**Hand-over after the customer visit: small robot arm to work beside people**

Contract assemblers and machine-tending shops want a six-axis collaborative arm that a technician can move between benches and run without a fence. Plan on 6,000 a year. The factory cost of the arm should stay under €6,000.

**What it must do**
- Carry 5 kg, gripper included, with the centre of mass 100 mm in front of the tool face.
- Reach 850 mm from the base axis with the tool pointing down.
- Turn every joint at 180°/s, and one full turn each way.
- Return to a taught point within ±0.05 mm.
- Measure forces up to 50 N and moments up to 10 N m at the tool, in all directions.
- If power fails at rest, sink no more than 50 mm at the tool.
- Still stop after any single electronic fault (ISO 10218-1).
- Have nothing along the arm that snags sleeves or parts.
- Run two shifts a day without regreasing.

**Limits**
- 23 kg at most, with 6 m of cable.
- IP54, 0 to 50 °C.

**What it must fit**
- Our control box: 48 V DC, 6 A continuous, 12 A for one second, RS-485. The screened cable is 12 mm thick.
- Customers' mounting plates: four M8 on a 132 mm circle, and two 8 mm pins 120 mm apart, midway between bolts.
- Grippers to ISO 9409-1-50-4-M6, with an eight-pin M8 connector and 24 V, 0.6 A.

**Who makes it**
We machine, paint, assemble and test in house. Our suppliers cover sheet metal, plastics, rubber, forgings, castings of all kinds, extrusions, stampings, circuit boards, bearings, gears and motors.

# The design

## What 5 kg asks of each joint

The worst pose is level and fully stretched. I set the links at 425 and 392.2 mm and the two wrist offsets at 99.7 and 99.6 mm. With the load 100 mm off the tool face, its lever about wrist 1 is √(99.7² + 199.6²) = 223 mm, and about the shoulder 817 + 223 = 1,040 mm.

| Joint | Payload alone, N m | Joint rated / peak, N m |
|---|---|---|
| Shoulder | 49 N × 1.04 m = 51 | 108 / 150 |
| Elbow | 49 N × 0.615 m = 30 | 108 / 150 |
| Wrist 1 | 49 N × 0.223 m = 10.9 | 14 / 28 |
| Wrist 2 | 49 N × 0.20 m = 9.8 | 14 / 28 |

The shoulder keeps 57 N m for the arm's own weight, and I expect that to use all of it. The wrist's own weight takes about 1.2 N m at wrist 1, so the small gear must bear 10.9 + 1.2 = 12.1 N m on average. The common size 14 gear bears 11 N m and would carry only 4.5 kg at 100 mm. I take the high-torque one of the same size, which bears 14 N m, as a bigger gear would load the shoulder.

## Six joints from two modules

| Choice | Taken | Alternative | Why it loses |
|---|---|---|---|
| Module sizes | three large, three small | one size | Large modules in the wrist add about 7 kg (estimate) some 0.82 m out: 56 N m, more than the payload |
| | | six sizes | Six sets of casting tools and boards, against 18,000 a year of each of two sizes. The cost aim decides this |
| Gear | strain wave, 100:1 | planetary | 3 arcmin of backlash is 0.7 mm at 850 mm |
| Wires | through hollow shafts | loop outside | One turn round a 112 mm joint needs 350 mm of loose cable each way |
| Link joints | toothed flanges in a clamp | ring of axial screws | At most 7 mm lies between parting plane and shoulder, too little for screws and a driver |

Each module is a T: output at one end, cap at the other, side port between. The large ones are 112 mm across, the small ones 76 mm.

## Motor, gear and bearing

180°/s is 30 rpm, so the motors turn at 3,000 rpm and are wound for that at 48 V. With 75% gear efficiency:

- Large: 150 N m needs 150 / 75 = 2.0 N m at the motor, which bears 2.4 N m continuously.
- Small: 14 N m needs 0.19 N m of the 0.25 available. The 28 N m peak needs 0.37 N m, so it is for short bursts only.

The size 25 and 14 gears are rated at 67 and 10 N m at 2,000 rpm. My 108 and 14 N m are their largest average torques, so gear life under heavy duty stays open: at 108 N m it is (67 / 108)³ = 0.24 of the rated life.

A crossed roller bearing carries each output. A tilting moment of 150 N m loads the large one with 2 × 150 / 0.087 = 3.4 kN, against 28 kN static. The small one sees 1.0 kN against 11 kN.

An encoder on the motor shaft serves the motor. A 19-bit one on the output sees past the gear; one step is 0.01 mm at 850 mm. Its two opposed readers cancel sideways shift of the ring.

## Holding when the power goes

A ring-shaped disc brake would have to be a special with a large bore. Instead, the spring of a small solenoid pushes a 4 mm pin into the path of an eight-armed star on the motor shaft.

A rigid catch would shock the gear, so the star slips between two dry linings: 0.38 × 150 N × 15 mm × 2 = 1.7 N m, or 171 N m at the joint. Over friction of 0.3 to 0.45 that is 135 to 203 N m, above the 108 N m held and below the gear's momentary 284 N m. The small brake slips at 24 to 37 N m.

The price is sag. The shaft may turn 45° before an arm meets the pin, which is 0.45° at the joint. Shoulder, elbow and wrist 1 together give (1,040 + 615 + 223) × 0.00785 = 14.7 mm. With the linings at their lowest friction, slip on impact adds 0.45° × 108 / (135 − 108) = 1.8° at the shoulder, or 32.7 mm, if gear friction and the small slip at elbow and wrist 1 are left out: about 47 mm in all. A star with four arms would double this to 95 mm, too much. The slip left out adds at least 0.45° × 30 / (135 − 30) = 0.13° at the elbow and 0.45° × 12.1 / (24 − 12.1) = 0.46° at wrist 1, together 3.2 mm: 50.6 mm, a miss even before a heavier arm and the fall while the pin drops. Gear friction helps: if it bears a tenth of the load, the shoulder slips 0.45° × 97 / (135 − 97) = 1.15°, or 21 mm. As that tenth is a guess, the large wave spring has to rise from 150 to 170 N: slip from 153 N m, still at most 230, cuts the 32.7 mm to 19.6. The sag at full stretch and load has to be tested, and whether at speed the pin still drops between the arms and the star, heavier with eight, bears the blow.

## Wires that take a full turn

A steel tube fixed to the output runs through the motor shaft and shields the wires. Its bore is 16 mm in the large joints and 8.3 mm in the small. A supply pair and a bus pair pass from board to board. A grommet and a tie (in the foot, the cable clip) hold them on either side of the joint, so the slack between takes the twist and the crimps do not.

## Ten connections, two screws each

Fifteen of sixteen V-teeth carry the torque: 150 N m at 43.5 mm is 3.4 kN, or 230 N on each of fifteen. Their flanks also part the flanges with up to 3.4 / tan 30° = 6 kN; the clamp's preload against that and bending has to be worked out. The sixteenth is wider and runs clear. A spring pin in its recess holds the flanges apart if they are turned to a wrong tooth, so the clamp cannot close. Two clamp halves with 30° flanks draw the rims together, and a rubber band covers and seals them.

## Feeling force at the tool

The tool flange hangs on a one-piece sensor with three gauged beams. A bought sensor would bring its own housing, length and cost; here the tool body is the housing. Only an O-ring also touches the flange.

## Materials and processes

| Pieces | Material | Process | What it asks of the shape |
|---|---|---|---|
| Foot | A356 | gravity die-cast, machined | draft, bolt pockets open outward |
| Housings, elbow bend | A356 | gravity die-cast round sand cores | wire rooms that no steel core could leave; 3 to 5.5 mm walls |
| Arm tubes | 6061-T6 | sawn from extrusion | plain tube, toothed ends welded on |
| Tube ends | 6061-T6 | flares ring-forged, forearm end turned; teeth milled | spigots into the tube |
| Clamp halves, motor covers | A380 | die-cast | draft; seats machined after |
| Tool body | 6061-T6 | turned, milled | round |
| Tool flange, sensor | 7075-T6 | turned, milled | strength in thin sections |
| Output flanges | C45 | forged, turned | milled teeth |
| Motor shafts | C45 | turned, ground | hardened seal land |
| Cable tubes | 42CrMo4 | turned, ground | one holding |
| Brake stars | spring steel | blanked | flat, 1 mm |
| Caps | PC-ABS | injection moulded | 3° draft |
| Bands / slide rings / gaskets | NBR / PTFE / foam | moulded / turned / die cut | |

Milling the housings from solid would turn most of each block into chips, and at these volumes the casting tools pay.

Gears, bearings, motors, encoders, seals, solenoids and screws are bought.

## Heat, seals and electronics

Each module has its own drive board under the cap. The large bridge passes its heat through a gap pad into a pedestal of the motor cover. A second controller on each board can cut the supply of gate drivers and brake. Lip seals keep grease from the motor and the hollow shaft. Cap gaskets, slide rings and bands close the outside.

## Assembly and service

1. Bond the stator in, fit the gear ring, guide in the shaft, close the motor cover.
2. Press on the wave generator, then fit the output with its bearing, flexspline and cable tube.
3. Fit brake, encoders and board.
4. Join the modules from the foot outward, threading wires and closing clamps.
5. Fit grommets, bands, gaskets and caps.

For service, a cap gives access to the board. To change a module, unplug its wires, roll back the bands and open the clamps.

## Check against the brief

| Target | Verdict |
|---|---|
| 5 kg at 100 mm | Met at the wrist: 12.1 of 14 N m (estimate). Shoulder at full stretch to be tested, once the arm's own moment is summed from the model; over 57 N m, it needs the high-torque gear |
| 850 mm, tool down | Met: √(917² + 133²) = 927 mm |
| 180°/s | To be tested under load |
| Full turn each way | **Missed at the elbow**: about 160° each way, then the wrist meets the base. On a flat bench the shoulder misses it too, as the upper arm meets the bench. Both controllers stop these joints short of contact, with room for a hand: the elbow at 140° from straight, which is 392 mm × 0.35 = 137 mm of wrist travel before the base, and on a flat bench the shoulder at 90° from upright, where the elbow clears the bench by 162.5 − 58 = 104 mm. The model leaves these stops out, but the arm has no full turn there; before release the buyer has to say whether the smaller one is enough |
| ±0.05 mm | To be tested |
| 50 N, 10 N m | To be tested; a 5 kg load alone weighs 49 N, so the range has to reach 49 + 50 = 99 N |
| Sag under 50 mm | **Missed** without gear friction: 50.6 mm calculated, with slip on impact at the lowest lining friction; needs the 170 N spring, then a test |
| Single fault | To be assessed and tested |
| No fence | Open: contact forces have to be measured (ISO/TS 15066), and a speed limit set, as the load can pass at 1.04 m × 3.14 = 3.3 m/s |
| Nothing to snag | No wires outside, and the cable leaves at the foot. The tool connector's dust cap stands 7 mm proud, where a straight one 10 mm wide may snag; so it is 20 mm wide, with sides that slope at 49°. Its rim lies up to 1.1 mm off the curved tool body, and 3.2 mm off the connector's flat, which runs out on both sides; cloth may catch under it there: to be tested with sleeves, and if so the flat has to shrink to a round recess 12 mm wide under the skirt |
| Two shifts, no regreasing | To be tested; gear life is the weak spot and has to be worked out from the buyer's duty; if short, the large joints need the high-torque gear |
| 23 kg | Met: 20.6 kg with cable, estimated |
| 6 A / 12 A | About 200 W mean, 4.2 A; peaks to be tested, with a power cap that the controllers still need: one large joint at 150 N m and 180°/s takes 150 × 3.14 / 0.75 = 628 W, 13 A |
| IP54, 0 to 50 °C | To be tested; the foot is open below and needs a closed mounting plate; the buyer has to say whether customers' plates are, or it needs a bottom cover |
| Plate, gripper, connector | Met: four 8.5 mm holes on 132 mm, 8 mm pin hole and slot 120 mm apart, midway between them; four M6 on 50 mm; eight-pin M8, 24 V, 0.6 A |
| €6,000 | Not costed, so quotes are needed before release; two module sizes, cast housings, the pin brake and the built-in sensor serve it |

design.py (build123d, millimetres) builds the pieces and their assembly, and ends with product, the parts list, where each made piece names the folder of its shop programs. Its other words: bodies: what moves as one, the first standing still; joins: how the copies of a body hold; joints: a tree, each at 0 in the pose drawn; stops: copies that meet at the end of a range; couples: gears, screws, belts and cables; springs: their two ends; order: each copy with the way it comes from, and how far; show: about six seconds of the product at work; stands: false if it is held, hung or bolted down; mounted: what a wall, door or bench holds; yearly: how many are made in a year; spec: the ratings, loads, sizes and flows of such a product; drives: what moves each axis; tools: tool points with their payload; harnesses: wires and cables with their ends, holds and runs, cut to length. Part 1 of 3:

FILE: design.py
"""Six-axis collaborative robot arm: 5 kg payload, 850 mm reach, three large and three small strain wave joint modules."""
from math import atan2, cos, degrees, pi, radians, sin, sqrt, tan
from types import SimpleNamespace as Sizes

from build123d import *


# ---------------------------------------------------------------- axes and pose
SHOULDER_HEIGHT = 162.5
UPPER_ARM = 425
FOREARM = 392.2
SHOULDER_OFFSET = 137.8  # base axis to the upper tube
ELBOW_OFFSET = 131.2  # upper tube back to the forearm tube
WRIST_1_OFFSET = 126.7  # forearm tube out to the axis of wrist 2
WRIST_2_OFFSET = 99.7
TOOL_FACE = 99.6
FOOT_TURN = 90  # the cable leaves at the back
UPPER_ARM_LEAN = 50  # back from upright
FOREARM_RISE = 18  # above level
WRIST_1_TURN, WRIST_2_TURN, WRIST_3_TURN = -2, -3, 82
RATIO = 100

# ---------------------------------------------------------------- screws and fits
PITCH = {2: 0.4, 2.5: 0.45, 3: 0.5, 4: 0.7, 5: 0.8, 6: 1}  # ISO 261
TAP_DRILL = {2: 1.6, 2.5: 2.05, 3: 2.5, 4: 3.3, 5: 4.2, 6: 5}
CLEAR = {2: 2.4, 2.5: 2.9, 3: 3.4, 4: 4.5, 5: 5.5}  # ISO 273
HEAD = {2: 3.8, 2.5: 4.5, 3: 5.5, 4: 7, 5: 8.5}  # ISO 4762
KEY = {2: 1.5, 2.5: 2, 3: 2.5, 4: 3, 5: 4}
DRILL_POINT = 0.3  # of the diameter
LEAD = 0.4  # lead-in chamfers
SLIP = 0.04  # play of a pilot, off the shaft
REGISTER = 0.01  # play of the pilots that centre the flexspline, off the shaft
PRESS = {"Large": 0.035, "Small": 0.022}  # interference of the ground cable tube in its reamed bore, H7/r6; it goes in with retaining compound
RING_FIT = 0.012  # interference of a bearing on its shaft, m5; it takes 0.009 of the 0.013 to 0.028 of a C3 bearing
SEAT = 0.02  # play of the front motor bearing, which slides into its bore and is fixed there by retaining compound
DOWEL_OVER, DOWEL_GRIP, DOWEL_PLAY = 0.008, 0.015, 0.02  # over the nominal size: an m6 dowel; under it: the hole that holds it; over it: the hole that is pushed on
BOND = 0.05  # glue gap

# ---------------------------------------------------------------- toothed clamp connections
FLANK = 30  # of teeth and clamp groove, to the parting plane
TEETH = 16
LAND = 0.15  # each flange's face stands this far from the parting plane, so that the flanks carry
KEY_RELIEF = 0.3  # the wide recess stands this far off each flank of the wide tooth, so that only the like teeth seat
CLAMP_SLIT = 1  # between the halves
CLAMP_PLAY = 0.4  # over the rims and round the neck
CLAMP_DRAFT = 2
BAND_THICK = 1
BAND_GAP = 0.3  # from its outer edge to the shoulder on each side
BAND_LIP, BAND_TIP = 1.1, 0.4  # each lip's width at its root and at its sealing edge
BAND_ROOM, BAND_SQUEEZE = 1.7, 0.48  # a lip stands in a rebate of the clamp, and seals on a shoulder or slide ring; the pieces between stray 0.3 at most
# A spring pin stands key_high above the parting plane in the wide recess. Only the wide tooth is notched for it: any other tooth lands on it
# and holds the flanges 4.5 or 2.4 mm apart, more than the clamp's groove takes in (3.0 or 1.3).
HEAVY_RIM = dict(span=14, slide=1, cove_r=4, cove_w=2.4, crest=0.5, tooth=2, key_tooth=2, key_d=3, key_long=10, key_high=3, pilot=1.2, m=4, seat=7, screw=20)
LIGHT_RIM = dict(span=8, slide=0.5, cove_r=2, cove_w=1.2, crest=0.4, tooth=1.2, key_tooth=1.5, key_d=2, key_long=6, key_high=1.5, pilot=0.8, m=2.5, seat=5, screw=12)
LARGE_CLAMP = Sizes(name="Large", od=112, rim=94, neck=88, tooth_bore=82, bore=75, screw_x=51, **HEAVY_RIM)
MEDIUM_CLAMP = Sizes(name="Medium", od=95, rim=77, neck=71, tooth_bore=65, bore=58, screw_x=42.4, **HEAVY_RIM)
SMALL_CLAMP = Sizes(name="Small", od=75, rim=60, neck=57, tooth_bore=52, bore=46, screw_x=33.5, **LIGHT_RIM)

# ---------------------------------------------------------------- joint modules
# A module's origin is where its axis (z, toward the cap) meets that of its side port (x). The output is at -z.
RIM_SLANT = 23  # of the cap opening
CAP_WALL = 2
CAP_DRAFT = 3
BEAD_OUT, BEAD_HIGH = 2, 3.5  # round the cap's edge
CAP_GAP = 0.8  # between bead and rim
GASKET, GASKET_FITTED, GASKET_WIDE = 3, 2, 3.4  # closed-cell foam, in a recess of the bead
NOTCH_WIDE = 6.6  # round a cap screw's head
CAP_RIB, CAP_PAD, CAP_PAD_TOP, CAP_RELIEF = 5, 16, 37, 0.6  # raised on the small cap's side
POST_M, POST_AF, POST_THREAD, POST_STUD = 3, 5.5, 6, 8  # hexagon standoffs, which hold the motor cover down and carry the cap
EAR = 3  # of the motor cover, under the standoffs
BOARD, BOARD_ROOM = 1.6, 14.5  # its thickness, and the room for brake and encoders under it
PILLAR_D, PILLAR_DRAFT, BOARD_M, BOARD_SCREW = 5.6, 2.5, 2.5, 6  # the drive board stands on pillars of the motor cover, clear of the cap's standoffs
PEG_D, PEG_HIGH, PEG_PLAY, PEG_SLOT = 2.5, 2, 0.05, 1  # two pillars end in pegs, for a hole and a slot in the board
SINK = Sizes(y=-36, long=41, wide=11, wall=3, gap=0.8, pad=(30, 9, 1))  # takes the large bridge's heat to the housing, through a gap pad
STAR_THICK, STAR_ARMS, STAR_END, STAR_CORNER, STAR_PLAY = 1, 8, 2, 1, 0.2  # hardened and tempered strip
CLIP_GROOVE, END_PLAY = 1.3, 0.15
PIN_D, PIN_STROKE, PIN_LIFT, PIN_PLAY = 4, 4, 1.1, 0.2
GUIDE_R, GUIDE_HIGH, STAR_SLOT, STAR_ROOM = 4, 6.5, 2.5, 0.5  # the cover's lug, which reaches over the star and guides the pin
SOLENOID = Sizes(deep=11, wide=14, high=14, screws=10, stop=8, spring=5, rod=1.8, knob=6, knob_high=3)
CARRIER, LINING, SHIM = 0.8, 0.4, 1  # of the brake's friction washers, and the shim under its circlip
RING_THICK, READER_GAP, READER = 2, 0.5, (5, 9)  # encoders
MOTOR_READER, OUTPUT_READER = 5, 2  # heights
HUB_SEAL, HUB_LEDGE = 4, 1.3  # width of the seal in the wave generator's hub, and how far it lies from the shaft's end

LARGE = Sizes(
    name="Large", clamp=LARGE_CLAMP, r=56, out=SHOULDER_OFFSET / 2, rim_z=34, crown_z=63, crown_tilt=14, crown_edge=10,
    post_r=48.5, posts={45: 45, 135: 30, 225: 30, 315: 45},  # angle: length of the standoff under the cap screw
    wall=3.2, port_wall=5.5, cap_floor=2.5, cap_screw=6,  # the port's end wall carries its flange
    main_id=68, main_od=107, main_w=14, main_z=-58.5, main_pitch=87, roller=5, inner_pcd=75, outer_pcd=100.5, main_n=12, main_m=3, inner_screw=12, outer_screw=20,
    flange_z=-64, hub_z=-71.5,
    gear=25, pitch_d=63.5, spline_z=-28, spline_od=85, spline_w=10, spline_pcd=75, spline_n=12, spline_m=4, spline_screw=16,
    boss_z=-59.8, boss_d=40, boss_t=5.3, boss_pcd=30, boss_n=8, boss_m=5, boss_screw=16, cup_wall=0.8, dowel_d=4, dowel_long=10, dowel_r=16,
    floor_z=-16, deck_z=14, sleeve_r=46.5, stator_od=85, stack_z=-10, stack=23, coil=5.5, coil_rim=2.2, gap_d=63, rotor_bore=51,
    journal=30, ball_od=42, ball_w=7, front_z=-21.5, rear_z=12, seal_od=40, seal_w=4, seal_z=-26,
    shaft_bore=21.5, cam_seat=28, cam_fit=0.04, brake_seat=25, tube_od=20, tube_id=16, hub_seal=26, cover_z=20.5, cover_rise=2.5, cover_bore=86,  # the wave generator sits H7/s6
    brake_at=80, pin_r=26, star_arm=8.5, star_blend=5, washer_od=35, waves=3, wave_t=0.45, wave_h=1.3, wave_free=2.9, clip_t=1.2, clip_d=23.9, clip_b=3, clip_lug=4.4,  # DIN 988, DIN 471
    motor_ring=46, output_ring=32, motor_reader=35, output_readers=(90, 270), board_r=52, board_flat=41, window=13, wire_holes=(3, 1.8),
    pillar_r=41, pillar_z=21.5, pillars=(100, 230, 310), pegs=(22, 160), tie=(42.6, 17.2, 29),
    sockets=dict(shaft=(22, 0), port=(29, 11), motor=(12.5, -17), shaft_bus=(-13, 5), port_bus=(31, 21), wrist=(-10, -9)),
)
SMALL = Sizes(
    name="Small", clamp=SMALL_CLAMP, r=38, out=52.7, rim_z=24, crown_z=52.5, crown_tilt=0, crown_edge=11,
    post_r=30.5, posts={60: 35, 180: 35, 300: 35},
    wall=3, port_wall=3, cap_floor=2.5, cap_screw=6,
    main_id=40, main_od=71, main_w=11, main_z=-46, main_pitch=56, roller=3, inner_pcd=46, outer_pcd=65.5, main_n=8, main_m=2.5, inner_screw=8, outer_screw=16,
    flange_z=-48.7, hub_z=-52.5,
    gear=14, pitch_d=35.6, spline_z=-20.5, spline_od=50, spline_w=6, spline_pcd=44, spline_n=6, spline_m=3, spline_screw=12,
    boss_z=-45, boss_d=23, boss_t=3, boss_pcd=17, boss_n=6, boss_m=3, boss_screw=10, cup_wall=0.5, dowel_d=3, dowel_long=6, dowel_r=8.5,
    floor_z=-13.5, deck_z=4, sleeve_r=29, stator_od=50, stack_z=-6, stack=8, coil=4, coil_rim=1.6, gap_d=35, rotor_bore=26,
    journal=17, ball_od=26, ball_w=5, front_z=-15, rear_z=6, seal_od=23, seal_w=3, seal_z=-18.5,
    shaft_bore=12, cam_seat=15.5, cam_fit=0.033, brake_seat=15, tube_od=11, tube_id=8.3, hub_seal=17, cover_z=12.5, cover_rise=0, cover_bore=49.4,  # the wave generator sits H7/s6
    brake_at=152, pin_r=21.5, star_arm=5, star_blend=2.5, washer_od=21, waves=3, wave_t=0.25, wave_h=0.9, wave_free=2, clip_t=1, clip_d=14.3, clip_b=2.2, clip_lug=3.6,  # DIN 988, DIN 471
    motor_ring=37, output_ring=23, motor_reader=115, output_readers=(165, 345), board_r=34.2, board_flat=27, window=9, wire_holes=(2.2, 1.8),
    pillar_r=30, pillar_z=4, pillars=(128, 250, 317), pegs=(37, 196), tie=(28.1, 16, 21),
    sockets=dict(shaft=(14.5, -0.5), port=(21, 10), motor=(21.5, -11), shaft_bus=(-9.3, 5), port_bus=(21, 1.8)),
)
for size in (LARGE, SMALL):
    size.end_z = size.clamp.span / 2 - size.out  # the housing's output end
    size.step_d = size.main_od + 1.6  # centres the slide ring
    size.roof_z = size.cover_z + size.cover_rise  # of the motor cover, over the end windings
    size.main_top = size.main_z + size.main_w
    size.register = size.stator_od + 4  # centres the motor cover
    size.tube_end = size.tube_od - 1
    size.ring_seat = size.brake_seat - 1
    size.star_z = size.cover_z + STAR_ROOM
    size.brake_z = size.star_z - CARRIER - LINING  # the shaft's shoulder under the brake
    size.wave_z = size.star_z + STAR_THICK + CARRIER + LINING
    size.star_tip = size.pin_r + PIN_D / 2 + 0.5
    size.clip_z = size.wave_z + size.wave_h + SHIM
    size.pin_z = size.star_z + STAR_THICK + PIN_LIFT  # the brake pin's tip, drawn clear
    size.ear_z = size.deck_z + EAR
    size.board_z = size.cover_z + BOARD_ROOM
    size.board_top = size.board_z + BOARD
    size.motor_ring_z = size.board_z - MOTOR_READER - READER_GAP - RING_THICK
    size.output_ring_z = size.board_z - OUTPUT_READER - READER_GAP - RING_THICK
    size.hub_seal_z = size.spline_z - size.spline_w - HUB_LEDGE - HUB_SEAL
LARGE_PORT = SHOULDER_OFFSET - LARGE.out  # axis to the port's parting plane
SHORT_PORT = WRIST_2_OFFSET - SMALL.out
LONG_PORT = WRIST_1_OFFSET - SMALL.out

# ---------------------------------------------------------------- foot
FOOT_D, FOOT_SKIRT = 149, 18
FOOT_TOP = SHOULDER_HEIGHT - LARGE.out
FOOT_WALL, FOOT_DRAFT = 8, 2
FOOT_PCD, FOOT_HOLE, FOOT_BOLTS = 132, 8.5, (45, 135, 225, 315)
POCKET_Z, POCKET_R, POCKET_FLARE, COUNTERSINK = 25, 7.5, 60, 0.7
DOWEL_R, DOWEL_D, DOWEL_DEEP, DOWEL_SLOT, DOWELS = 60, 8, 10, 10, (90, 270)  # a hole and a radial slot for ISO 2338 pins
CABLE_D, CABLE_Z, GROMMET_D = 12, 10, 15
CLIP_X, CLIP_Y, CLIP_Z, SCREEN_X = 48, 13.5, 18.3, 57.5  # screw of the cable clip; the screws for earth and screen lie opposite
CLIP_BOSS_R = 5.5  # of the two ribs that these screws go into

# ---------------------------------------------------------------- tubes and elbow bend
UPPER_D, FORE_D = 84, 74
UPPER_WALL, FORE_WALL = 5, 3
FLARE_ANGLE, FLARE_BLEND, FLARE_COLLAR = 50, 6, 2
END_LONG, TUBE_SPIGOT, END_WALL = 26, 8, 3  # parting plane to the weld, on into the tube, and the wall there
BEND_TOP = ELBOW_OFFSET - LARGE.out
BEND_PORT = 69
BEND_WALL = 5
UPPER_LONG = UPPER_ARM - 2 * (LARGE_PORT + END_LONG)
FORE_LONG = FOREARM - BEND_PORT - SHORT_PORT - 2 * END_LONG

# ---------------------------------------------------------------- tool end, measured from the middle of wrist 3
TOOL_D, TOOL_END = 76, -89.5
TOOL_ROOM, TOOL_CEILING = 58, -60.5
FLAT_X, FLAT_WIDE, SOCKET_Z = 35, 12, -70  # the connector's flat
SOCKET_M, SOCKET_PITCH = 8, 0.5  # M8 connector, IEC 61076-2-104
DISC_D, DISC_BACK = 72, -90
SPIGOT_D, SPIGOT_HIGH, RECESS_D, RECESS_DEEP, TOOL_PCD, TOOL_M, TOOL_PIN = 63, 6.5, 31.5, 6.2, 50, 6, 6  # ISO 9409-1-50-4-M6
TOOL_THREAD = 8
PLUG_D, PLUG_LIP, PLUG_Z, O_RING, O_GROOVE = 67, 70, -86, 2.5, 3.15
SENSOR_D, SENSOR_PLAY, SENSOR_FRONT, SENSOR_BACK, SENSOR_PCD, SENSOR_N = 71, 0.08, -85.5, -80, 66, 6
HUB_D, HUB_Z, STUB_D, STUB_Z, STUB_PCD, STUB_ENGAGED, SENSOR_HOLE = 40, -76, 28, -82, 17, 6, 8
BEAMS, BEAM_WIDE, WINDOW_CORNER = (60, 180, 300), 5, 1.6
BLADE, BLADE_SLOT, BLADE_ARC, BLADE_RELIEF = 1.2, 2, 32, 0.5  # each beam ends on a thin blade, so that it bends as a cantilever from the hub
HUB_DOWEL, RING_DOWEL = Sizes(d=5, long=10, r=10, at=0, deep=5), Sizes(d=2.5, long=10, r=32.5, at=120, deep=5)  # clock the flange and carry its torque
TOOL_BOARD_D, TOOL_BOARD_HOLE, TOOL_BOARD_PCD, TOOL_BOARD_SCREWS = 56.5, 25.5, 34, (0, 120, 240)
GAUGE_R, GAUGE_LONG, TOOL_SPACER = 23.7, 3, 1
TOOL_BOARD_Z = HUB_Z + TOOL_SPACER
SUPPLY_SOCKET, BUS_SOCKET, IO_SOCKET = (22, 332), (16.5, 332), (17.2, 42)  # on the tool board: radius, angle
TOOL_TIE_AT, TOOL_TIE_Z = 262, -65.5

UP = (Align.CENTER, Align.CENTER, Align.MIN)
DOWN = (Align.CENTER, Align.CENTER, Align.MAX)
OUTWARD = (Align.MIN, Align.CENTER)
FLIP = Rot(180, 0, 0)
SIDE = Location(Plane((0, 0, 0), x_dir=(0, 0, 1), z_dir=(1, 0, 0)))  # z along a side port


# ================================================================ sketches and features that pieces share
def section(points):
    """A half section through (radius, z) points; a third number is the radius of the arc that ends there, positive clockwise."""
    with BuildSketch(Plane.XZ) as sketch:
        with BuildLine():
            for a, b in zip(points, points[1:] + points[:1]):
                RadiusArc(a[:2], b[:2], b[2]) if len(b) > 2 else Line(a[:2], b[:2])
        make_face()
    return sketch.sketch


def backward(points):
    """The same line of points and arcs from its other end."""
    arcs = [()] + [(-p[2],) if len(p) > 2 else () for p in points[:0:-1]]
    return [(*p[:2], *arc) for p, arc in zip(points[::-1], arcs)]


def turned(points):
    with BuildPart() as part:
        revolve(section(points), Axis.Z)
    return part.part


def ring(bore, outside, z, high):
    return turned([(bore / 2, z), (outside / 2, z), (outside / 2, z + high), (bore / 2, z + high)])


def polar(r, angle, z=0):
    return Rot(0, 0, angle) * Pos(r, 0, z)


def circle_of(pcd, count, z):
    """Evenly spaced places, half a step off the x axis."""
    return [polar(pcd / 2, (k + 0.5) * 360 / count, z) for k in range(count)]


def slanted(z, angle=RIM_SLANT):
    """A plane through the axis at z that rises toward the port."""
    return Plane(Pos(0, 0, z) * Rot(0, -angle, 0))


def thread_depths(m, engaged):
    """Depth of the thread and of its tap drill for a screw that goes in so far."""
    return engaged + 2 * PITCH[m], engaged + 4 * PITCH[m]


def blind_hole(d, deep):
    return turned([(0, 0), (d / 2, 0), (d / 2, -deep), (0, -deep - DRILL_POINT * d)])


def countersink(d, wide):
    return turned([(0, 0), (d / 2 + wide, 0), (d / 2, -wide), (0, -wide)])


def dowel_hole(d, deep):
    """Blind, drilled and reamed."""
    core = round(d - 0.2, 1)
    return turned([(0, 0), (d / 2, 0), (d / 2, -deep), (core / 2, -deep), (core / 2, -deep - 1), (0, -deep - 1 - DRILL_POINT * core)])


def tapped_hole(m, engaged):
    thread, drill = thread_depths(m, engaged)
    core = TAP_DRILL[m]
    return turned([(0, 0), (m / 2, 0), (m / 2, -thread), (core / 2, -thread), (core / 2, -drill), (0, -drill - DRILL_POINT * core)])


def tongue(radius, long, high, taper, flare=0):
    """A drafted boss or pocket, round at the origin, that runs out toward +x."""
    s, c = sin(radians(flare)), cos(radians(flare))
    near, far = (-radius * s, radius * c), (long * c - radius * s, long * s + radius * c)
    with BuildPart() as part:
        with BuildSketch():
            with BuildLine():
                ThreePointArc(near, (-radius, 0), (near[0], -near[1]))
                Polyline((near[0], -near[1]), (far[0], -far[1]), far, near)
            make_face()
        extrude(amount=high)
        draft([f for f in part.faces() if abs(f.normal_at().Z) < 0.5], Plane.XY, taper)
    return part.part


# ================================================================ clamp connections: the parting plane is z = 0, the toothed flange lies above
def cove_floor(c):
    return c.rim / 2 - c.cove_r + sqrt(c.cove_r**2 - c.cove_w**2)


def flank_foot(c):
    return c.cove_w + c.crest + (c.rim - c.neck) / 2 * tan(radians(FLANK))


def tooth_tip(c):
    return 0.75 * c.tooth


def toothed_rim(c, z=0):
    """From the bore of the ring that the teeth are cut from, over the rim, to the neck."""
    return [(c.tooth_bore / 2, z - tooth_tip(c)), (cove_floor(c), z - tooth_tip(c)), (cove_floor(c), z), (c.rim / 2, z + c.cove_w, c.cove_r),
            (c.rim / 2, z + c.cove_w + c.crest), (c.neck / 2, z + flank_foot(c))]


def recessed_rim(c, z=0):
    """From the pilot's bore, over the rim, to the foot of the neck."""
    pilot = c.tooth_bore / 2 - 0.2
    return [(c.bore / 2, z + c.pilot), (pilot - LEAD, z + c.pilot), (pilot, z + c.pilot - LEAD), (pilot, z - LAND), (cove_floor(c), z - LAND), (c.rim / 2, z - c.cove_w, -c.cove_r),
            (c.rim / 2, z - c.cove_w - c.crest), (c.neck / 2, z - flank_foot(c)), (c.neck / 2, z - c.span / 2)]


def tooth_places(c, relief=0):
    """Angle and half the extra width of each tooth or recess; the first is wider, and lets the flanges mesh one way only."""
    return [(k * 360 / TEETH, c.key_tooth / 2 + relief / sin(radians(FLANK)) if k == 0 else 0) for k in range(TEETH)]


def vees(c, top, relief=0):
    """Radial prisms of the teeth's section, from their points up to z = top."""
    half = (c.tooth + top) / tan(radians(FLANK))
    with BuildPart() as part:
        for angle, extra in tooth_places(c, relief):
            with BuildSketch(Plane(Rot(0, 0, angle) * Plane.YZ.offset(c.bore / 2 - 1.5).location)):
                Polygon(*([(-extra, -c.tooth)] if extra else []), (extra, -c.tooth), (half + extra, top), (-half - extra, top), align=None)
            extrude(amount=(c.rim - c.bore) / 2 + 2)
    return part.part


def key_place(c):
    return Pos(c.tooth_bore / 2 + 0.5, 0, c.key_high - c.key_long)


def key_notch(c):
    """Place of its floor, and its diameter."""
    return Pos(c.tooth_bore / 2 + 0.25, 0, c.key_high + 0.4), c.key_d + 1


def tooth_gaps(c):
    floor, d = key_notch(c)
    with BuildPart() as part:
        add(ring(c.tooth_bore - 1, c.rim, -c.tooth + 0.1, c.tooth - 0.1 + LAND))
        add(vees(c, 2 * LAND), mode=Mode.SUBTRACT)
        with Locations(floor):
            Cylinder(d / 2, floor.position.Z + c.tooth, align=DOWN)
    return part.part


def recesses(c):
    with BuildPart() as part:
        add(vees(c, c.pilot + 0.05, KEY_RELIEF))
        with Locations(key_place(c) * Pos(0, 0, c.key_long)):
            add(blind_hole(c.key_d, c.key_long))
    return part.part


def recessed_flange(c):
    with BuildPart() as part:
        revolve(section(recessed_rim(c)[:-1] + [(c.neck / 2, -c.span / 2 - 1), (c.bore / 2, -c.span / 2 - 1)]), Axis.Z)
    return part.part


def clamp_wide(c):
    return c.span - 2 * c.slide - 0.1


def clamp_groove(c):
    """The clamp's inside from its lower to its upper face: two flanks, and between them a bulge that makes room for the screws."""
    bore, root = c.neck / 2 + CLAMP_PLAY, c.rim / 2 + CLAMP_PLAY
    lip, deep = (flank_foot(c) - (r - c.neck / 2) * tan(radians(FLANK)) for r in (bore, root))
    bulge = c.cove_w - CLAMP_PLAY / 2
    return [(bore, -clamp_wide(c) / 2), (bore, -lip), (root, -deep), (root, -bulge), (root, bulge, c.cove_r), (root, deep), (bore, lip), (bore, clamp_wide(c) / 2)]


def clamp_blank(c):
    half, floor, rebate = clamp_wide(c) / 2, c.span / 2 - BAND_ROOM, c.od / 2 - BAND_LIP - 0.2
    corner = [(rebate - 0.2, half), (rebate, floor), (c.od / 2 - floor * tan(radians(CLAMP_DRAFT)), floor)]
    with BuildPart() as part:
        revolve(section(clamp_groove(c) + corner + [(c.od / 2, 0)] + [(r, -z) for r, z in corner[::-1]]), Axis.Z, 180)
        split(bisect_by=Plane.ZX.offset(CLAMP_SLIT / 2))
    return part.part


def clamp_screws(c):
    return [Pos(x, c.seat, 0) * Rot(-90, 0, 0) for x in (-c.screw_x, c.screw_x)]


def clamp_notch(c, tapped):
    return c.screw - c.seat - 1 if tapped else c.seat


def clamp_half(c, tapped):
    with BuildPart() as part:
        add(clamp_blank(c))
        with Locations(*clamp_screws(c)):
            Cylinder((c.m if tapped else CLEAR[c.m]) / 2, c.od, mode=Mode.SUBTRACT)
        with BuildSketch(Plane.XZ.offset(-clamp_notch(c, tapped))):  # for the screw's head or tip
            with GridLocations(2 * c.screw_x + 2 * c.m, 0, 2, 1):
                SlotCenterToCenter(2 * c.m, 2 * c.m)
        extrude(amount=-c.od / 2, mode=Mode.SUBTRACT)
    return part.part


def band_section(c):
    half, inside, outside = c.span / 2 - BAND_GAP, c.od / 2 - 0.1, c.od / 2 + BAND_THICK  # drawn a tenth into the clamp that it grips
    lip, back, free = c.od / 2 - BAND_LIP, c.span / 2 - BAND_ROOM, c.span / 2 + BAND_SQUEEZE
    upper = [(outside, half - 0.5), (outside - 0.5, half, -0.5), (inside, half), (lip + 0.3 + BAND_TIP, free), (lip + 0.3, free), (lip, back), (inside, back)]
    return upper + backward([(r, -z, *(-a for a in arc)) for r, z, *arc in upper])


def slide_ring_sizes(m):
    return m.step_d + 0.2, 2 * m.r


def make_large_clamp_plain(): return clamp_half(LARGE_CLAMP, False)
def make_large_clamp_tapped(): return clamp_half(LARGE_CLAMP, True)
def make_medium_clamp_plain(): return clamp_half(MEDIUM_CLAMP, False)
def make_medium_clamp_tapped(): return clamp_half(MEDIUM_CLAMP, True)
def make_small_clamp_plain(): return clamp_half(SMALL_CLAMP, False)
def make_small_clamp_tapped(): return clamp_half(SMALL_CLAMP, True)
def make_large_band(): return turned(band_section(LARGE_CLAMP))
def make_medium_band(): return turned(band_section(MEDIUM_CLAMP))
def make_small_band(): return turned(band_section(SMALL_CLAMP))
def make_large_slide_ring(): return ring(*slide_ring_sizes(LARGE), 0, LARGE_CLAMP.slide)
def make_small_slide_ring(): return ring(*slide_ring_sizes(SMALL), 0, SMALL_CLAMP.slide)


# ================================================================ housings
def port_neck(r, face):
    """The side port from its face at x = face, blended all round into a barrel of the same radius."""
    start, around, rings = min(face - 1, r + 8), 24, []
    for t in (0, 0.15, 0.3, 0.45, 0.6, 0.75, 0.88, 1):
        rings.append([])
        for k in range(around):
            s, c = sin(2 * pi * k / around), cos(2 * pi * k / around)
            turn = radians(88) * s
            on_port, on_barrel = Vector(start, r * s, r * c), Vector((r - 0.4) * cos(turn), (r - 0.4) * sin(turn), (r + 5) * c)
            pull = 0.38 * (on_barrel - on_port).length
            leave = on_port - Vector(pull, 0, 0)
            arrive = on_barrel - Vector(-1.2 * s * sin(turn), 1.2 * s * cos(turn), c).normalized() * pull
            rings[-1].append(on_port * (1 - t) ** 3 + leave * 3 * t * (1 - t) ** 2 + arrive * 3 * t * t * (1 - t) + on_barrel * t**3)
    rings = [[Vector(face, p.Y, p.Z) for p in rings[0]], *rings, [Vector(-5, 0.9 * p.Y, 0.9 * p.Z) for p in rings[-1]]]
    wires = [Wire([Edge.make_spline(points, periodic=True, parameters=list(range(around + 1)))]) for points in rings]
    skins = [Shell.make_loft(wires[:2], ruled=True), Shell.make_loft(wires[1:-1]), Shell.make_loft(wires[-2:], ruled=True)]
    return Solid(Shell([Face(wires[0]), *(f for skin in skins for f in skin.faces()), Face(wires[-1])])).fix()


def barrel(r, bottom, top, face):
    """The T-shaped body of a housing, up to the slanted opening."""
    with BuildPart() as part:
        with Locations(Pos(0, 0, bottom) * Rot(0, 0, 180)):
            Cylinder(r, 4 * r, align=UP)
        add(port_neck(r, face))
        split(bisect_by=slanted(top), keep=Keep.BOTTOM)
    return part.part


def housing_room(m, port):
    """The cored room round the motor sleeve and in the port, where the wires run."""
    inside = m.r - m.wall
    with BuildPart() as part:
        add(barrel(inside, -m.out, m.rim_z + 4, port - m.clamp.span / 2 - m.port_wall))
        with Locations(Pos(0, 0, m.floor_z) * Rot(0, 0, 180)):
            Cylinder(m.r - 1, m.out, align=DOWN, mode=Mode.SUBTRACT)  # gear case
        with Locations((0, 0, m.deck_z)):
            Cylinder(m.sleeve_r, m.out, align=DOWN, mode=Mode.SUBTRACT)
        with BuildSketch(Plane.XY.offset(m.deck_z)):  # ribs, with a boss for each standoff
            with Locations(*[polar(m.post_r, angle) for angle in m.posts]):
                Circle(4.5)
                Rectangle(6, 9, align=OUTWARD)
                Rectangle(m.post_r / 2, 4, align=(Align.MAX, Align.CENTER))
        extrude(amount=m.floor_z - m.deck_z - 1, mode=Mode.SUBTRACT)
        if port < m.r + 15:  # a short port is solid below its bore
            split(bisect_by=Plane.XY.offset(2.5 - m.clamp.bore / 2))
    return part.part


def gear_bores(m):
    """The housing's bores from the output end inward: main bearing, circular spline, room for the cup's end, shaft."""
    main, spline = m.main_od / 2, m.spline_od / 2
    seat = m.spline_z - m.spline_w / 2
    return [(main + LEAD, m.end_z), (main, m.end_z + LEAD), (main, m.main_top), (m.main_pitch / 2 + 1.5, m.main_top), (m.main_pitch / 2 + 1.5, m.main_top + 1), (spline + LEAD, m.main_top + 1),
            (spline + LEAD, seat - LEAD), (spline, seat), (spline, m.spline_z), (m.pitch_d / 2 + 1, m.spline_z), (m.pitch_d / 2 + 1, m.spline_z + 1), (m.journal / 2 + 1, m.spline_z + 1), (m.journal / 2 + 1, m.seal_z)]


def motor_bores(m):
    """The bores from the cap side inward: cover register, stator, end windings, front bearing, seal."""
    register, stator, ball, seal = m.register / 2, (m.stator_od + BOND) / 2, (m.ball_od + SEAT) / 2, m.seal_od / 2
    floor = m.stack_z - m.coil - 1
    return [(register + LEAD, m.deck_z), (register, m.deck_z - LEAD), (register, m.deck_z - 2), (stator + LEAD, m.deck_z - 2), (stator, m.deck_z - 2 - LEAD), (stator, m.stack_z),
            (stator - m.coil_rim / 2, m.stack_z), (stator - m.coil_rim / 2, floor), (ball + LEAD, floor), (ball, floor - LEAD), (ball, m.front_z), (seal + LEAD, m.front_z), (seal, m.front_z - LEAD), (seal, m.seal_z)]


def ring_step(m):
    """The step at the output end, on which the slide ring runs."""
    return [(m.step_d / 2, m.end_z), (m.step_d / 2, m.end_z + m.clamp.slide + SLIP)]


def housing(m, port):
    c = m.clamp
    with BuildPart() as part:
        add(barrel(m.r, m.end_z, m.rim_z, port - c.span / 2))
        add(housing_room(m, port), mode=Mode.SUBTRACT)
        with Locations(Pos(port, 0, 0) * SIDE):
            add(recessed_flange(c))
            add(recesses(c), mode=Mode.SUBTRACT)
            Cylinder(c.bore / 2, c.span / 2 + m.port_wall + 1, align=DOWN, mode=Mode.SUBTRACT)
        revolve(section([(0, m.end_z), *gear_bores(m), *backward(motor_bores(m)), (0, m.deck_z)]), Axis.Z, mode=Mode.SUBTRACT)
        revolve(section(ring_step(m) + [(m.r + 0.5, z) for _, z in ring_step(m)[::-1]]), Axis.Z, mode=Mode.SUBTRACT)
        with Locations(*[at * FLIP for at in circle_of(m.outer_pcd, m.main_n, m.main_top)]):
            add(tapped_hole(m.main_m, m.outer_screw - m.main_w), mode=Mode.SUBTRACT)
        with Locations(*[at * FLIP for at in circle_of(m.spline_pcd, m.spline_n, m.spline_z)]):
            add(tapped_hole(m.spline_m, m.spline_screw - m.spline_w), mode=Mode.SUBTRACT)
        with Locations(*[polar(m.post_r, angle, m.deck_z) for angle in m.posts]):
            add(tapped_hole(POST_M, POST_STUD - EAR), mode=Mode.SUBTRACT)
    return part.part


def make_large_housing(): return housing(LARGE, LARGE_PORT)
def make_small_housing(): return housing(SMALL, SHORT_PORT)
def make_long_small_housing(): return housing(SMALL, LONG_PORT)


# ================================================================ caps
def cap_plane(m):
    return slanted(m.rim_z).offset(CAP_GAP)


def dome(m, inset):
    """The cap's drafted side and rounded crown, so far inside its skin; it runs on below the rim."""
    lean = tan(radians(CAP_DRAFT))
    low, high = m.r + m.rim_z * lean - inset, 2 * m.crown_z
    with BuildPart() as part:
        with Locations((m.r * tan(radians(RIM_SLANT)) * lean, 0, 0)):
            Cone(low, low - high * lean, high, align=UP)
        split(bisect_by=slanted(m.crown_z, m.crown_tilt).offset(-inset), keep=Keep.BOTTOM)
        fillet(part.faces().sort_by(Axis.Z)[-1].edges(), m.crown_edge - inset)
    return part.part


def cap_posts(m):
    return [polar(m.post_r, angle, m.ear_z + long) for angle, long in m.posts.items()]


def cap_outside(m):
    stretch = 1 / cos(radians(RIM_SLANT))
    seat = m.rim_z + CAP_GAP * stretch
    with BuildPart() as bead:
        for z, r in ((seat, m.r + BEAD_OUT), (seat + BEAD_HIGH / 2, m.r + BEAD_OUT - 0.05), (seat + BEAD_HIGH * 0.85, m.r + BEAD_OUT - 0.6), (seat + BEAD_HIGH, m.r + BEAD_OUT - 1.3)):
            with BuildSketch(slanted(z)):
                Ellipse(r * stretch, r)
        loft(ruled=True)
    with BuildPart() as part:
        if m is SMALL:  # a rib under the rear screw and a pad over the brake
            with Locations(Rot(0, 0, 180)):
                Box(2 * m.r, CAP_RIB, m.ear_z + m.posts[180] + m.cap_floor + 1, align=(*OUTWARD, Align.MIN))
            with Locations(Rot(0, 0, m.brake_at)):
                Box(2 * m.r, CAP_PAD, CAP_PAD_TOP, align=(*OUTWARD, Align.MIN))
            add(dome(m, -CAP_RELIEF), mode=Mode.INTERSECT)
        add(dome(m, 0))
        split(bisect_by=cap_plane(m))
        add(bead.part)
        with Locations(*[at * Pos(0, 0, m.cap_floor) for at in cap_posts(m)]):
            add(tongue(NOTCH_WIDE / 2, 12, 14, -CAP_DRAFT), mode=Mode.SUBTRACT)
        with Locations(*cap_posts(m)):
            Cone(CLEAR[POST_M] / 2, CLEAR[POST_M] / 2 + 0.1, m.cap_floor, align=UP, mode=Mode.SUBTRACT)
    return part.part


def cap_room(m):
    with BuildPart() as part:
        Cylinder(m.r + BEAD_OUT / 2, 2 * m.crown_z, align=UP)  # recess for the gasket
        split(bisect_by=slanted(m.rim_z).offset(GASKET_FITTED), keep=Keep.BOTTOM)
        add(dome(m, CAP_WALL))
        with Locations(*cap_posts(m)):
            add(tongue(NOTCH_WIDE / 2 + 1.5, 12, 18, -CAP_DRAFT), mode=Mode.SUBTRACT)  # bosses that bear on the standoffs
    return part.part


def cap(m):
    with BuildPart() as part:
        add(cap_outside(m))
        add(cap_room(m), mode=Mode.SUBTRACT)
    return part.part


def gasket_radii(m):
    return m.r + 0.2, m.r + 0.2 - GASKET_WIDE


def gasket(m):
    with BuildPart() as part:
        with BuildSketch():
            for r, mode in zip(gasket_radii(m), (Mode.ADD, Mode.SUBTRACT)):
                Ellipse(r / cos(radians(RIM_SLANT)), r, mode=mode)
        extrude(amount=GASKET)
    return part.part


def make_large_cap(): return cap(LARGE)
def make_small_cap(): return cap(SMALL)
def make_large_gasket(): return gasket(LARGE)
def make_small_gasket(): return gasket(SMALL)


def flange_front(m):
    """The output flange from its hub, through the trough for the screw heads, to the toothed rim."""
    hub = m.boss_pcd / 2 + m.boss_m + 0.5
    return [(m.tube_end / 2, m.hub_z), (hub, m.hub_z), (hub + m.flange_z - m.hub_z, m.flange_z), (m.clamp.tooth_bore / 2, m.flange_z)]


def flange_back(m):
    """From the neck, over the seat and pilot of the main bearing, to the seat of the flexspline."""
    seat, pilot = m.main_pitch / 2 - 1.5, (m.main_id - REGISTER) / 2
    return [(m.clamp.neck / 2, m.main_z - 1), (seat, m.main_z - 1), (seat, m.main_z), (pilot, m.main_z), (pilot, m.main_z + 2 - LEAD), (pilot - LEAD, m.main_z + 2), (m.pitch_d / 2 + 0.6, m.main_z + 2),
            (m.pitch_d / 2 + 0.6, m.boss_z), (m.tube_end / 2 + LEAD / 2, m.boss_z), (m.tube_end / 2, m.boss_z - LEAD)]


def boss_dowels(m, z):
    """Between the flexspline's screws; they carry the gear's momentary torque without the screws' friction."""
    return [polar(m.dowel_r, k * 720 / m.boss_n, z) for k in range(m.boss_n // 2)]


def output_flange(m):
    with BuildPart() as part:
        revolve(section(flange_front(m) + toothed_rim(m.clamp, -m.out) + flange_back(m)), Axis.Z)
        with Locations((0, 0, -m.out)):
            add(tooth_gaps(m.clamp), mode=Mode.SUBTRACT)
        with Locations(*circle_of(m.inner_pcd, m.main_n, m.flange_z)):
            Cylinder(CLEAR[m.main_m] / 2, m.main_z - m.flange_z, align=UP, mode=Mode.SUBTRACT)
        with Locations(*circle_of(m.boss_pcd, m.boss_n, m.boss_z)):
            Hole(m.boss_m / 2)
        with Locations(*boss_dowels(m, m.boss_z)):
            add(dowel_hole(m.dowel_d - DOWEL_GRIP, m.dowel_long / 2), mode=Mode.SUBTRACT)
    return part.part


def shaft_gear_end(m):
    """From the gear end to the collar: seats of the wave generator, the seal and the front bearing."""
    cam, journal, collar = (m.cam_seat + m.cam_fit) / 2, (m.journal + RING_FIT) / 2, m.rotor_bore / 2 + 1
    end, shoulder, bearing = m.spline_z - m.spline_w, m.spline_z - 0.3, m.front_z + m.ball_w
    return [(cam - LEAD, end), (cam, end + 2 * LEAD), (cam, shoulder), (journal - 0.3, shoulder), (journal, shoulder + 1), (journal, bearing), (journal + 1.2, bearing),
            (journal + 1.2, bearing + 1), (collar, bearing + 1), (collar, m.stack_z - 2)]


def shaft_brake_end(m):
    """From the encoder end to the collar: seats of the encoder ring, the brake, the rear bearing and the rotor."""
    seat, brake, journal, rotor = (m.ring_seat - BOND) / 2, (m.brake_seat - SLIP) / 2, (m.journal + RING_FIT) / 2, (m.rotor_bore - BOND) / 2
    end, top = m.motor_ring_z + RING_THICK, m.rear_z - 2
    return [(seat - 0.3, end), (seat, end - 0.3), (seat, m.motor_ring_z), (brake, m.motor_ring_z), (brake, m.brake_z), (journal - 0.2, m.brake_z), (journal, m.brake_z - 0.6), (journal, m.rear_z),
            (journal + 1.2, m.rear_z), (journal + 1.2, top), (rotor - LEAD, top), (rotor, top - LEAD), (rotor, m.stack_z - 2)]


def motor_shaft(m):
    low, high = shaft_gear_end(m), shaft_brake_end(m)
    with BuildPart() as part:
        revolve(section([(m.shaft_bore / 2, low[0][1]), *low, *backward(high), (m.shaft_bore / 2, high[0][1])]), Axis.Z)
        add(ring(m.clip_d, m.journal, m.clip_z + m.clip_t - CLIP_GROOVE, CLIP_GROOVE), mode=Mode.SUBTRACT)  # DIN 471; the spring shears the short collar by 3 MPa
        with Locations(*[polar(m.ring_seat / 2, angle, m.brake_z) for angle in (0, 180)]):
            Box(2, m.journal, BOARD_ROOM, align=(*OUTWARD, Align.MIN), mode=Mode.SUBTRACT)  # two flats drive the friction washers
    return part.part


def tube_foot(m):
    r = (m.tube_end + PRESS[m.name]) / 2
    return [(r - 0.25, m.hub_z), (r, m.hub_z + 0.8), (r, m.boss_z), ((m.tube_od - REGISTER) / 2 - 0.1, m.boss_z), ((m.tube_od - REGISTER) / 2, m.boss_z + LEAD)]


def tube_head(m):
    r, skin, end = (m.tube_end - BOND) / 2, (m.tube_od - REGISTER) / 2, m.output_ring_z + RING_THICK
    return [(r - 0.25, end), (r, end - 0.3), (r, m.output_ring_z), (skin - 0.25, m.output_ring_z), (skin, m.output_ring_z - 1)]


def tube_mouth(m, end, inward):
    return [(m.tube_id / 2 + 0.3, end), (m.tube_id / 2, end + inward * 3 * LEAD)]


def cable_tube(m):
    """Guards the wires from the motor shaft, centres the flexspline, runs in the inner seal and brings the output's angle up to the encoder."""
    foot, head = tube_foot(m), tube_head(m)
    return turned([*backward(tube_mouth(m, foot[0][1], 1)), *foot, *backward(head), *tube_mouth(m, head[0][1], -1)])


def cover_seat(m, stock=0):
    """The rear bearing's seat in the motor cover, from its mouth."""
    r, lip = m.ball_od / 2 - stock, m.rear_z + m.ball_w + END_PLAY - stock
    lean = 0.3 if stock else 0
    return [(r + LEAD, m.rear_z), (r, m.rear_z + LEAD), (r - lean, lip), (r - 1.5, lip), (r - 1.5 - lean, m.cover_z)]


def cover_spigot(m, stock=0):
    r = (m.register - SLIP / 2) / 2 + stock
    return [(r - LEAD, m.deck_z - 1.5), (r, m.deck_z - 1.5 + LEAD), (r + stock / 5, m.deck_z - stock)]


def cover_top(m, stock=0):
    """Outward from the floor under the brake star, over the end windings, down to the seating face."""
    dish = [(m.gap_d / 2 - 1.5, m.cover_z), (m.gap_d / 2 - 1.5 + m.cover_rise, m.roof_z)] if m.cover_rise else []
    return dish + [(m.sleeve_r - 2.5, m.roof_z), (m.sleeve_r - 1, m.roof_z - 1.5), (m.sleeve_r + stock / (m.roof_z - 1.5 - m.deck_z), m.deck_z - stock)]


def heat_sink(m, inset, stock=0):
    """The hollow pedestal under the large bridge, or with an inset the room in it."""
    low = m.cover_z - (4 if inset else 0)
    with BuildPart() as part:
        with BuildSketch(Plane((0, SINK.y, low))):
            SlotOverall(SINK.long - 2 * inset, SINK.wide - 2 * inset)
        extrude(amount=m.board_z - SINK.gap + stock - inset - low)
        draft([f for f in part.faces() if abs(f.normal_at().Z) < 0.5], Plane.XY.offset(m.cover_z), 3)
    return part.part


def pillar_places(m, angles, z=0):
    return [polar(m.pillar_r, angle, z) for angle in angles]


def motor_cover(m, stock=0):
    """Closes the motor sleeve, carries the rear bearing and the drive board, and guides the brake pin on both sides of the star; with stock, as it is cast."""
    inside, ceiling, seat = m.cover_bore / 2, m.cover_z - 3.5, m.deck_z - stock
    vault = [(r + 1.3, z - 3.5) for r, z in cover_top(m)[:-3]] + [(inside - 1.4, ceiling + m.cover_rise), (inside - 0.4, ceiling + m.cover_rise - 1)]
    with BuildPart() as part:
        revolve(section([*cover_seat(m, stock), *cover_top(m, stock), *backward(cover_spigot(m, stock)), (inside, m.deck_z - 1.5),
                         *backward(vault), (m.ball_od / 2 + 4.3, ceiling), (m.ball_od / 2 + 3.3, ceiling - 1), (m.ball_od / 2 + 3, m.rear_z)]), Axis.Z)
        with Locations(*[polar(m.post_r - 0.3, angle, seat) * Rot(0, 0, 180) for angle in m.posts]):
            add(tongue(4 + stock * tan(radians(3)), m.post_r - m.sleeve_r + 2.5, m.ear_z - seat, 3, 15))
        with Locations(Pos(m.sleeve_r - 6.5, 0, m.stack_z + m.stack + m.coil + 1.5) * FLIP):
            add(tongue(5, 15, 12, -5), mode=Mode.SUBTRACT)  # way out for the motor leads
        foot, lean = (seat if m.pillar_z == m.deck_z else m.pillar_z), tan(radians(PILLAR_DRAFT))
        for angles, above in ((m.pillars, stock), (m.pegs, stock and PEG_HIGH)):
            with Locations(*pillar_places(m, angles, foot)):
                Cone(PILLAR_D / 2 + (m.board_z - foot) * lean, PILLAR_D / 2 - above * lean, m.board_z + above - foot, align=UP)
        with Locations(polar(m.pin_r, m.brake_at, m.cover_z - 1.5 + m.cover_rise / 2)):
            add(tongue(GUIDE_R, 5.5 + m.cover_rise, GUIDE_HIGH + 1.5 - m.cover_rise / 2, PILLAR_DRAFT))
        if m is LARGE:
            add(heat_sink(m, 0, stock))
            add(heat_sink(m, SINK.wall), mode=Mode.SUBTRACT)
        if not stock:
            with Locations(*[polar(m.post_r, angle, m.ear_z) for angle in m.posts]):
                Hole(CLEAR[POST_M] / 2)
                Cylinder(4, 10, align=UP, mode=Mode.SUBTRACT)  # room for the standoff
            with Locations(polar(m.pin_r, m.brake_at, m.pin_z - PIN_STROKE - STAR_ROOM)):
                Cylinder((PIN_D + PIN_PLAY) / 2, BOARD_ROOM, align=UP, mode=Mode.SUBTRACT)
            with Locations(polar(m.star_tip + STAR_ROOM, m.brake_at, m.cover_z)):
                Box(2 * GUIDE_R, 2 * GUIDE_R + 0.5, STAR_SLOT, align=(Align.MAX, Align.CENTER, Align.MIN), mode=Mode.SUBTRACT)  # the star's arms pass here
            with Locations(*pillar_places(m, m.pillars, m.board_z)):
                add(tapped_hole(BOARD_M, BOARD_SCREW - BOARD), mode=Mode.SUBTRACT)
            with Locations(*pillar_places(m, m.pegs, m.board_z)):
                r = (PEG_D - PEG_PLAY) / 2
                add(turned([(0, 0), (r, 0), (r, PEG_HIGH - 0.3), (r - 0.3, PEG_HIGH), (0, PEG_HIGH)]))
    return part.part


def star_outline(m):
    """A hub no wider than the friction washers, and tapered arms that spring when they strike the pin at top speed."""
    with BuildSketch() as flat:
        Circle(m.washer_od / 2)
        with PolarLocations(0, STAR_ARMS):
            Polygon((m.brake_seat / 2, -m.star_arm / 2), (m.star_tip, -STAR_END / 2), (m.star_tip, STAR_END / 2), (m.brake_seat / 2, m.star_arm / 2), align=None)
        fillet(flat.vertices().group_by(SortBy.DISTANCE)[0], m.star_blend)
        fillet(flat.vertices().group_by(SortBy.DISTANCE)[-1], STAR_CORNER)
    return flat.sketch


def brake_star(m):
    with BuildPart() as part:
        with BuildSketch():
            add(star_outline(m))
            Circle((m.brake_seat + STAR_PLAY) / 2, mode=Mode.SUBTRACT)
        extrude(amount=STAR_THICK)
    return part.part


def solenoid_screws(m):
    return [polar(m.pin_r, m.brake_at) * Pos(0, y, 0) for y in (-SOLENOID.screws / 2, SOLENOID.screws / 2)]


def board_holes(m):
    """Place, width and length: board screws, solenoid screws, and the pegs' hole and slot."""
    hole, slot = (at.position for at in pillar_places(m, m.pegs))
    along = Pos(slot) * Rot(0, 0, degrees(atan2((slot - hole).Y, (slot - hole).X)))
    return [(at, 2.7, 2.7) for at in pillar_places(m, m.pillars)] + [(at, 2.2, 2.2) for at in solenoid_screws(m)] + [(Pos(hole), PEG_D, PEG_D), (along, PEG_D, PEG_D + PEG_SLOT)]


def drive_board(m):
    with BuildPart() as part:
        with BuildSketch():
            Circle(m.board_r)
            split(bisect_by=Plane.YZ.offset(m.board_flat), keep=Keep.BOTTOM)  # the wires come up from the port here
            Circle(m.window / 2, mode=Mode.SUBTRACT)  # the plugs pass, then the wire grommet closes it
            with Locations(polar(m.pin_r, m.brake_at)):
                Circle(PIN_D / 2 + 0.3, mode=Mode.SUBTRACT)
            with Locations(*[polar(m.post_r + POST_AF / 2, angle) for angle in m.posts]):
                SlotCenterToCenter(POST_AF, POST_AF + 2, mode=Mode.SUBTRACT)  # clear of the cap's standoffs
            for at, wide, long in board_holes(m):
                with Locations(at):
                    SlotOverall(long, wide, mode=Mode.SUBTRACT) if long > wide else Circle(wide / 2, mode=Mode.SUBTRACT)
        extrude(amount=BOARD)
    return part.part


def make_large_output_flange(): return output_flange(LARGE)
def make_small_output_flange(): return output_flange(SMALL)
def make_large_motor_shaft(): return motor_shaft(LARGE)
def make_small_motor_shaft(): return motor_shaft(SMALL)

def make_large_cable_tube(): return cable_tube(LARGE)
def make_small_cable_tube(): return cable_tube(SMALL)
def make_large_motor_cover(): return motor_cover(LARGE)
def make_small_motor_cover(): return motor_cover(SMALL)
def make_large_brake_star(): return brake_star(LARGE)
def make_small_brake_star(): return brake_star(SMALL)
def make_large_drive_board(): return drive_board(LARGE)
def make_small_drive_board(): return drive_board(SMALL)


# ================================================================ foot
FOOT_SHOULDER = FOOT_TOP - LARGE_CLAMP.span / 2


def foot_shell(stock=0):
    """The cone with its bolt pockets and inner bosses; stock lies on the sole and the shoulder."""
    r, top, ceiling = FOOT_D / 2, LARGE_CLAMP.od / 2, FOOT_SHOULDER - FOOT_WALL
    lean, slope = tan(radians(1)), (r - top) / (FOOT_SHOULDER - FOOT_SKIRT)
    with BuildPart() as room:
        revolve(section([(0, -stock), (r - FOOT_WALL, -stock), (r - FOOT_WALL - 1, FOOT_SKIRT), (top - FOOT_WALL + 2.5, ceiling - 3), (top - FOOT_WALL - 1.5, ceiling, -4), (0, ceiling)]), Axis.Z)
        with Locations(*[polar(FOOT_PCD / 2, angle, -3) for angle in FOOT_BOLTS]):
            add(tongue(POCKET_R + 3.5, 35, FOOT_TOP, -FOOT_DRAFT, POCKET_FLARE), mode=Mode.SUBTRACT)
        with Locations(*[polar(DOWEL_R - (DOWEL_SLOT - DOWEL_D) / 2, angle, -3) for angle in DOWELS]):
            add(tongue(DOWEL_D / 2 + 3, 20, FOOT_TOP, -FOOT_DRAFT), mode=Mode.SUBTRACT)
        with Locations(*[Pos(CLIP_X, y, CLIP_Z) for y in (-CLIP_Y, CLIP_Y)]):
            add(tongue(CLIP_BOSS_R, 30, FOOT_TOP, -FOOT_DRAFT), mode=Mode.SUBTRACT)
    with BuildPart() as part:
        revolve(section([(0, -stock), (r + stock * lean, -stock), (r - FOOT_SKIRT * lean, FOOT_SKIRT), (top - stock * slope, FOOT_SHOULDER + stock), (0, FOOT_SHOULDER + stock)]), Axis.Z)
        add(room.part, mode=Mode.SUBTRACT)
        with Locations(*[polar(FOOT_PCD / 2, angle, POCKET_Z) for angle in FOOT_BOLTS]):
            add(tongue(POCKET_R, 35, FOOT_TOP, -1, POCKET_FLARE), mode=Mode.SUBTRACT)
    return part.part


FOOT_SCREWS = [(Pos(CLIP_X, CLIP_Y, CLIP_Z) * FLIP, 5, 8.2), *((Pos(x, -CLIP_Y, CLIP_Z) * FLIP, 4, 7.2) for x in (CLIP_X, SCREEN_X))]  # cable clip, earth, screen: place, thread, length engaged


def make_foot():
    with BuildPart() as part:
        add(foot_shell())
        with Locations((0, 0, FOOT_TOP)):
            add(recessed_flange(LARGE_CLAMP))
            add(recesses(LARGE_CLAMP), mode=Mode.SUBTRACT)
            Hole(LARGE_CLAMP.bore / 2)
        with Locations(*[polar(FOOT_PCD / 2, angle, POCKET_Z) for angle in FOOT_BOLTS]):
            Hole(FOOT_HOLE / 2)
            add(countersink(FOOT_HOLE, COUNTERSINK), mode=Mode.SUBTRACT)
        hole, slot = (polar(DOWEL_R, angle) for angle in DOWELS)
        with Locations(hole * FLIP):
            add(dowel_hole(DOWEL_D, DOWEL_DEEP), mode=Mode.SUBTRACT)
        with BuildSketch(Plane(slot)):
            SlotOverall(DOWEL_SLOT, DOWEL_D)
        extrude(amount=DOWEL_DEEP, mode=Mode.SUBTRACT)
        chamfer([edge for edge in part.edges().group_by(Axis.Z)[0] if any((edge @ 0.5 - at.position).length < DOWEL_SLOT / 2 + 0.1 for at in (hole, slot))], COUNTERSINK)
        for at, m, engaged in FOOT_SCREWS:
            with Locations(at):
                add(tapped_hole(m, engaged), mode=Mode.SUBTRACT)
        with Locations(Pos(FOOT_D / 2, 0, CABLE_Z) * SIDE):
            Cylinder(GROMMET_D / 2, 3 * FOOT_WALL, mode=Mode.SUBTRACT)
    return part.part


# ================================================================ tubes and elbow bend
def tube_end_back(c, d, wall):
    """A tube's end piece from the tip of its spigot to the shoulder; it flares where the clamp is wider than the tube."""
    spigot, flared = d / 2 - wall - 0.15, c.od > d + 2
    points = [(spigot - 0.8, END_LONG + TUBE_SPIGOT), (spigot, END_LONG + TUBE_SPIGOT - 0.8), (spigot, END_LONG), (d / 2, END_LONG)]
    if not flared:
        return points + [(d / 2, c.span / 2)]
    angle, collar = radians(FLARE_ANGLE), c.span / 2 + FLARE_COLLAR
    root, run = collar + (c.od - d) / 2 / tan(angle), FLARE_BLEND * tan(angle / 2)
    return points + [(d / 2, root + run), (d / 2 + run * sin(angle), root - run * cos(angle), -FLARE_BLEND), (c.od / 2, collar), (c.od / 2, c.span / 2)]


def tube_end_bore(c, d, wall):
    """From the tip of the spigot to the bore of the toothed ring."""
    bore, end = d / 2 - wall - END_WALL, tube_end_back(c, d, wall)[0][1]
    return [(bore, end), (bore, c.span / 2 + 1 + abs(bore - c.tooth_bore / 2)), (c.tooth_bore / 2, c.span / 2 + 1)]


def tube_end(c, d, wall):
    with BuildPart() as part:
        revolve(section([*toothed_rim(c), (c.neck / 2, c.span / 2), *backward(tube_end_back(c, d, wall)), *tube_end_bore(c, d, wall)]), Axis.Z)
        add(tooth_gaps(c), mode=Mode.SUBTRACT)
    return part.part


def make_upper_tube(): return ring(UPPER_D - 2 * UPPER_WALL, UPPER_D, 0, UPPER_LONG)
def make_forearm_tube(): return ring(FORE_D - 2 * FORE_WALL, FORE_D, 0, FORE_LONG)
def make_upper_tube_flare(): return tube_end(LARGE_CLAMP, UPPER_D, UPPER_WALL)
def make_forearm_flare(): return tube_end(MEDIUM_CLAMP, FORE_D, FORE_WALL)
def make_forearm_end(): return tube_end(SMALL_CLAMP, FORE_D, FORE_WALL)


BEND_PORTS = [(LARGE_CLAMP, Pos(0, 0, BEND_TOP)), (MEDIUM_CLAMP, Pos(BEND_PORT, 0, 0) * SIDE)]


def bend_body(inset):
    """A quarter turn that narrows from the elbow's shoulder to the forearm's, so far inside the skin."""
    high, long, steps = BEND_TOP - LARGE_CLAMP.span / 2, BEND_PORT - MEDIUM_CLAMP.span / 2, 10
    with BuildPart() as part:
        for k in range(steps + 1):
            s, c = sin(pi / 2 * k / steps), cos(pi / 2 * k / steps)
            throat, back = (Vector(long - c * (long + side * LARGE_CLAMP.od / 2), 0, high - s * (high + side * MEDIUM_CLAMP.od / 2)) for side in (-1, 1))
            with BuildSketch(Plane((throat + back) / 2, x_dir=throat - back, z_dir=(back - throat).cross(Vector(0, 1, 0)))):
                Circle((throat - back).length / 2 - inset)
        loft()
        for clamp, at in BEND_PORTS if inset else []:
            split(bisect_by=Plane(at).offset(-clamp.span / 2 - inset), keep=Keep.BOTTOM)
    return part.part


def make_elbow_bend():
    with BuildPart() as part:
        add(bend_body(0))
        add(bend_body(BEND_WALL), mode=Mode.SUBTRACT)
        for c, at in BEND_PORTS:
            with Locations(at):
                add(recessed_flange(c))
                add(recesses(c), mode=Mode.SUBTRACT)
                Cylinder(c.bore / 2, c.span / 2 + BEND_WALL + 1, align=DOWN, mode=Mode.SUBTRACT)
    return part.part


# ================================================================ tool end: body, force and torque sensor, flange, board
TOOL_SCREW_SEAT = SENSOR_BACK + 20
TOOL_BORES = [(SENSOR_D / 2 + LEAD, TOOL_END), (SENSOR_D / 2, TOOL_END + 1.5 * LEAD), (SENSOR_D / 2, SENSOR_BACK), (TOOL_ROOM / 2 + BLADE + BLADE_RELIEF, SENSOR_BACK),
              (TOOL_ROOM / 2 + BLADE + BLADE_RELIEF, SENSOR_BACK + BLADE_RELIEF), (TOOL_ROOM / 2, SENSOR_BACK + BLADE_RELIEF), (TOOL_ROOM / 2, TOOL_CEILING), (SMALL_CLAMP.bore / 2, TOOL_CEILING)]
TOOL_SKIN = [(TOOL_D / 2 - 1.2, TOOL_END), (TOOL_D / 2, TOOL_END + 1.2), (TOOL_D / 2, -SMALL.out - SMALL_CLAMP.span / 2)]
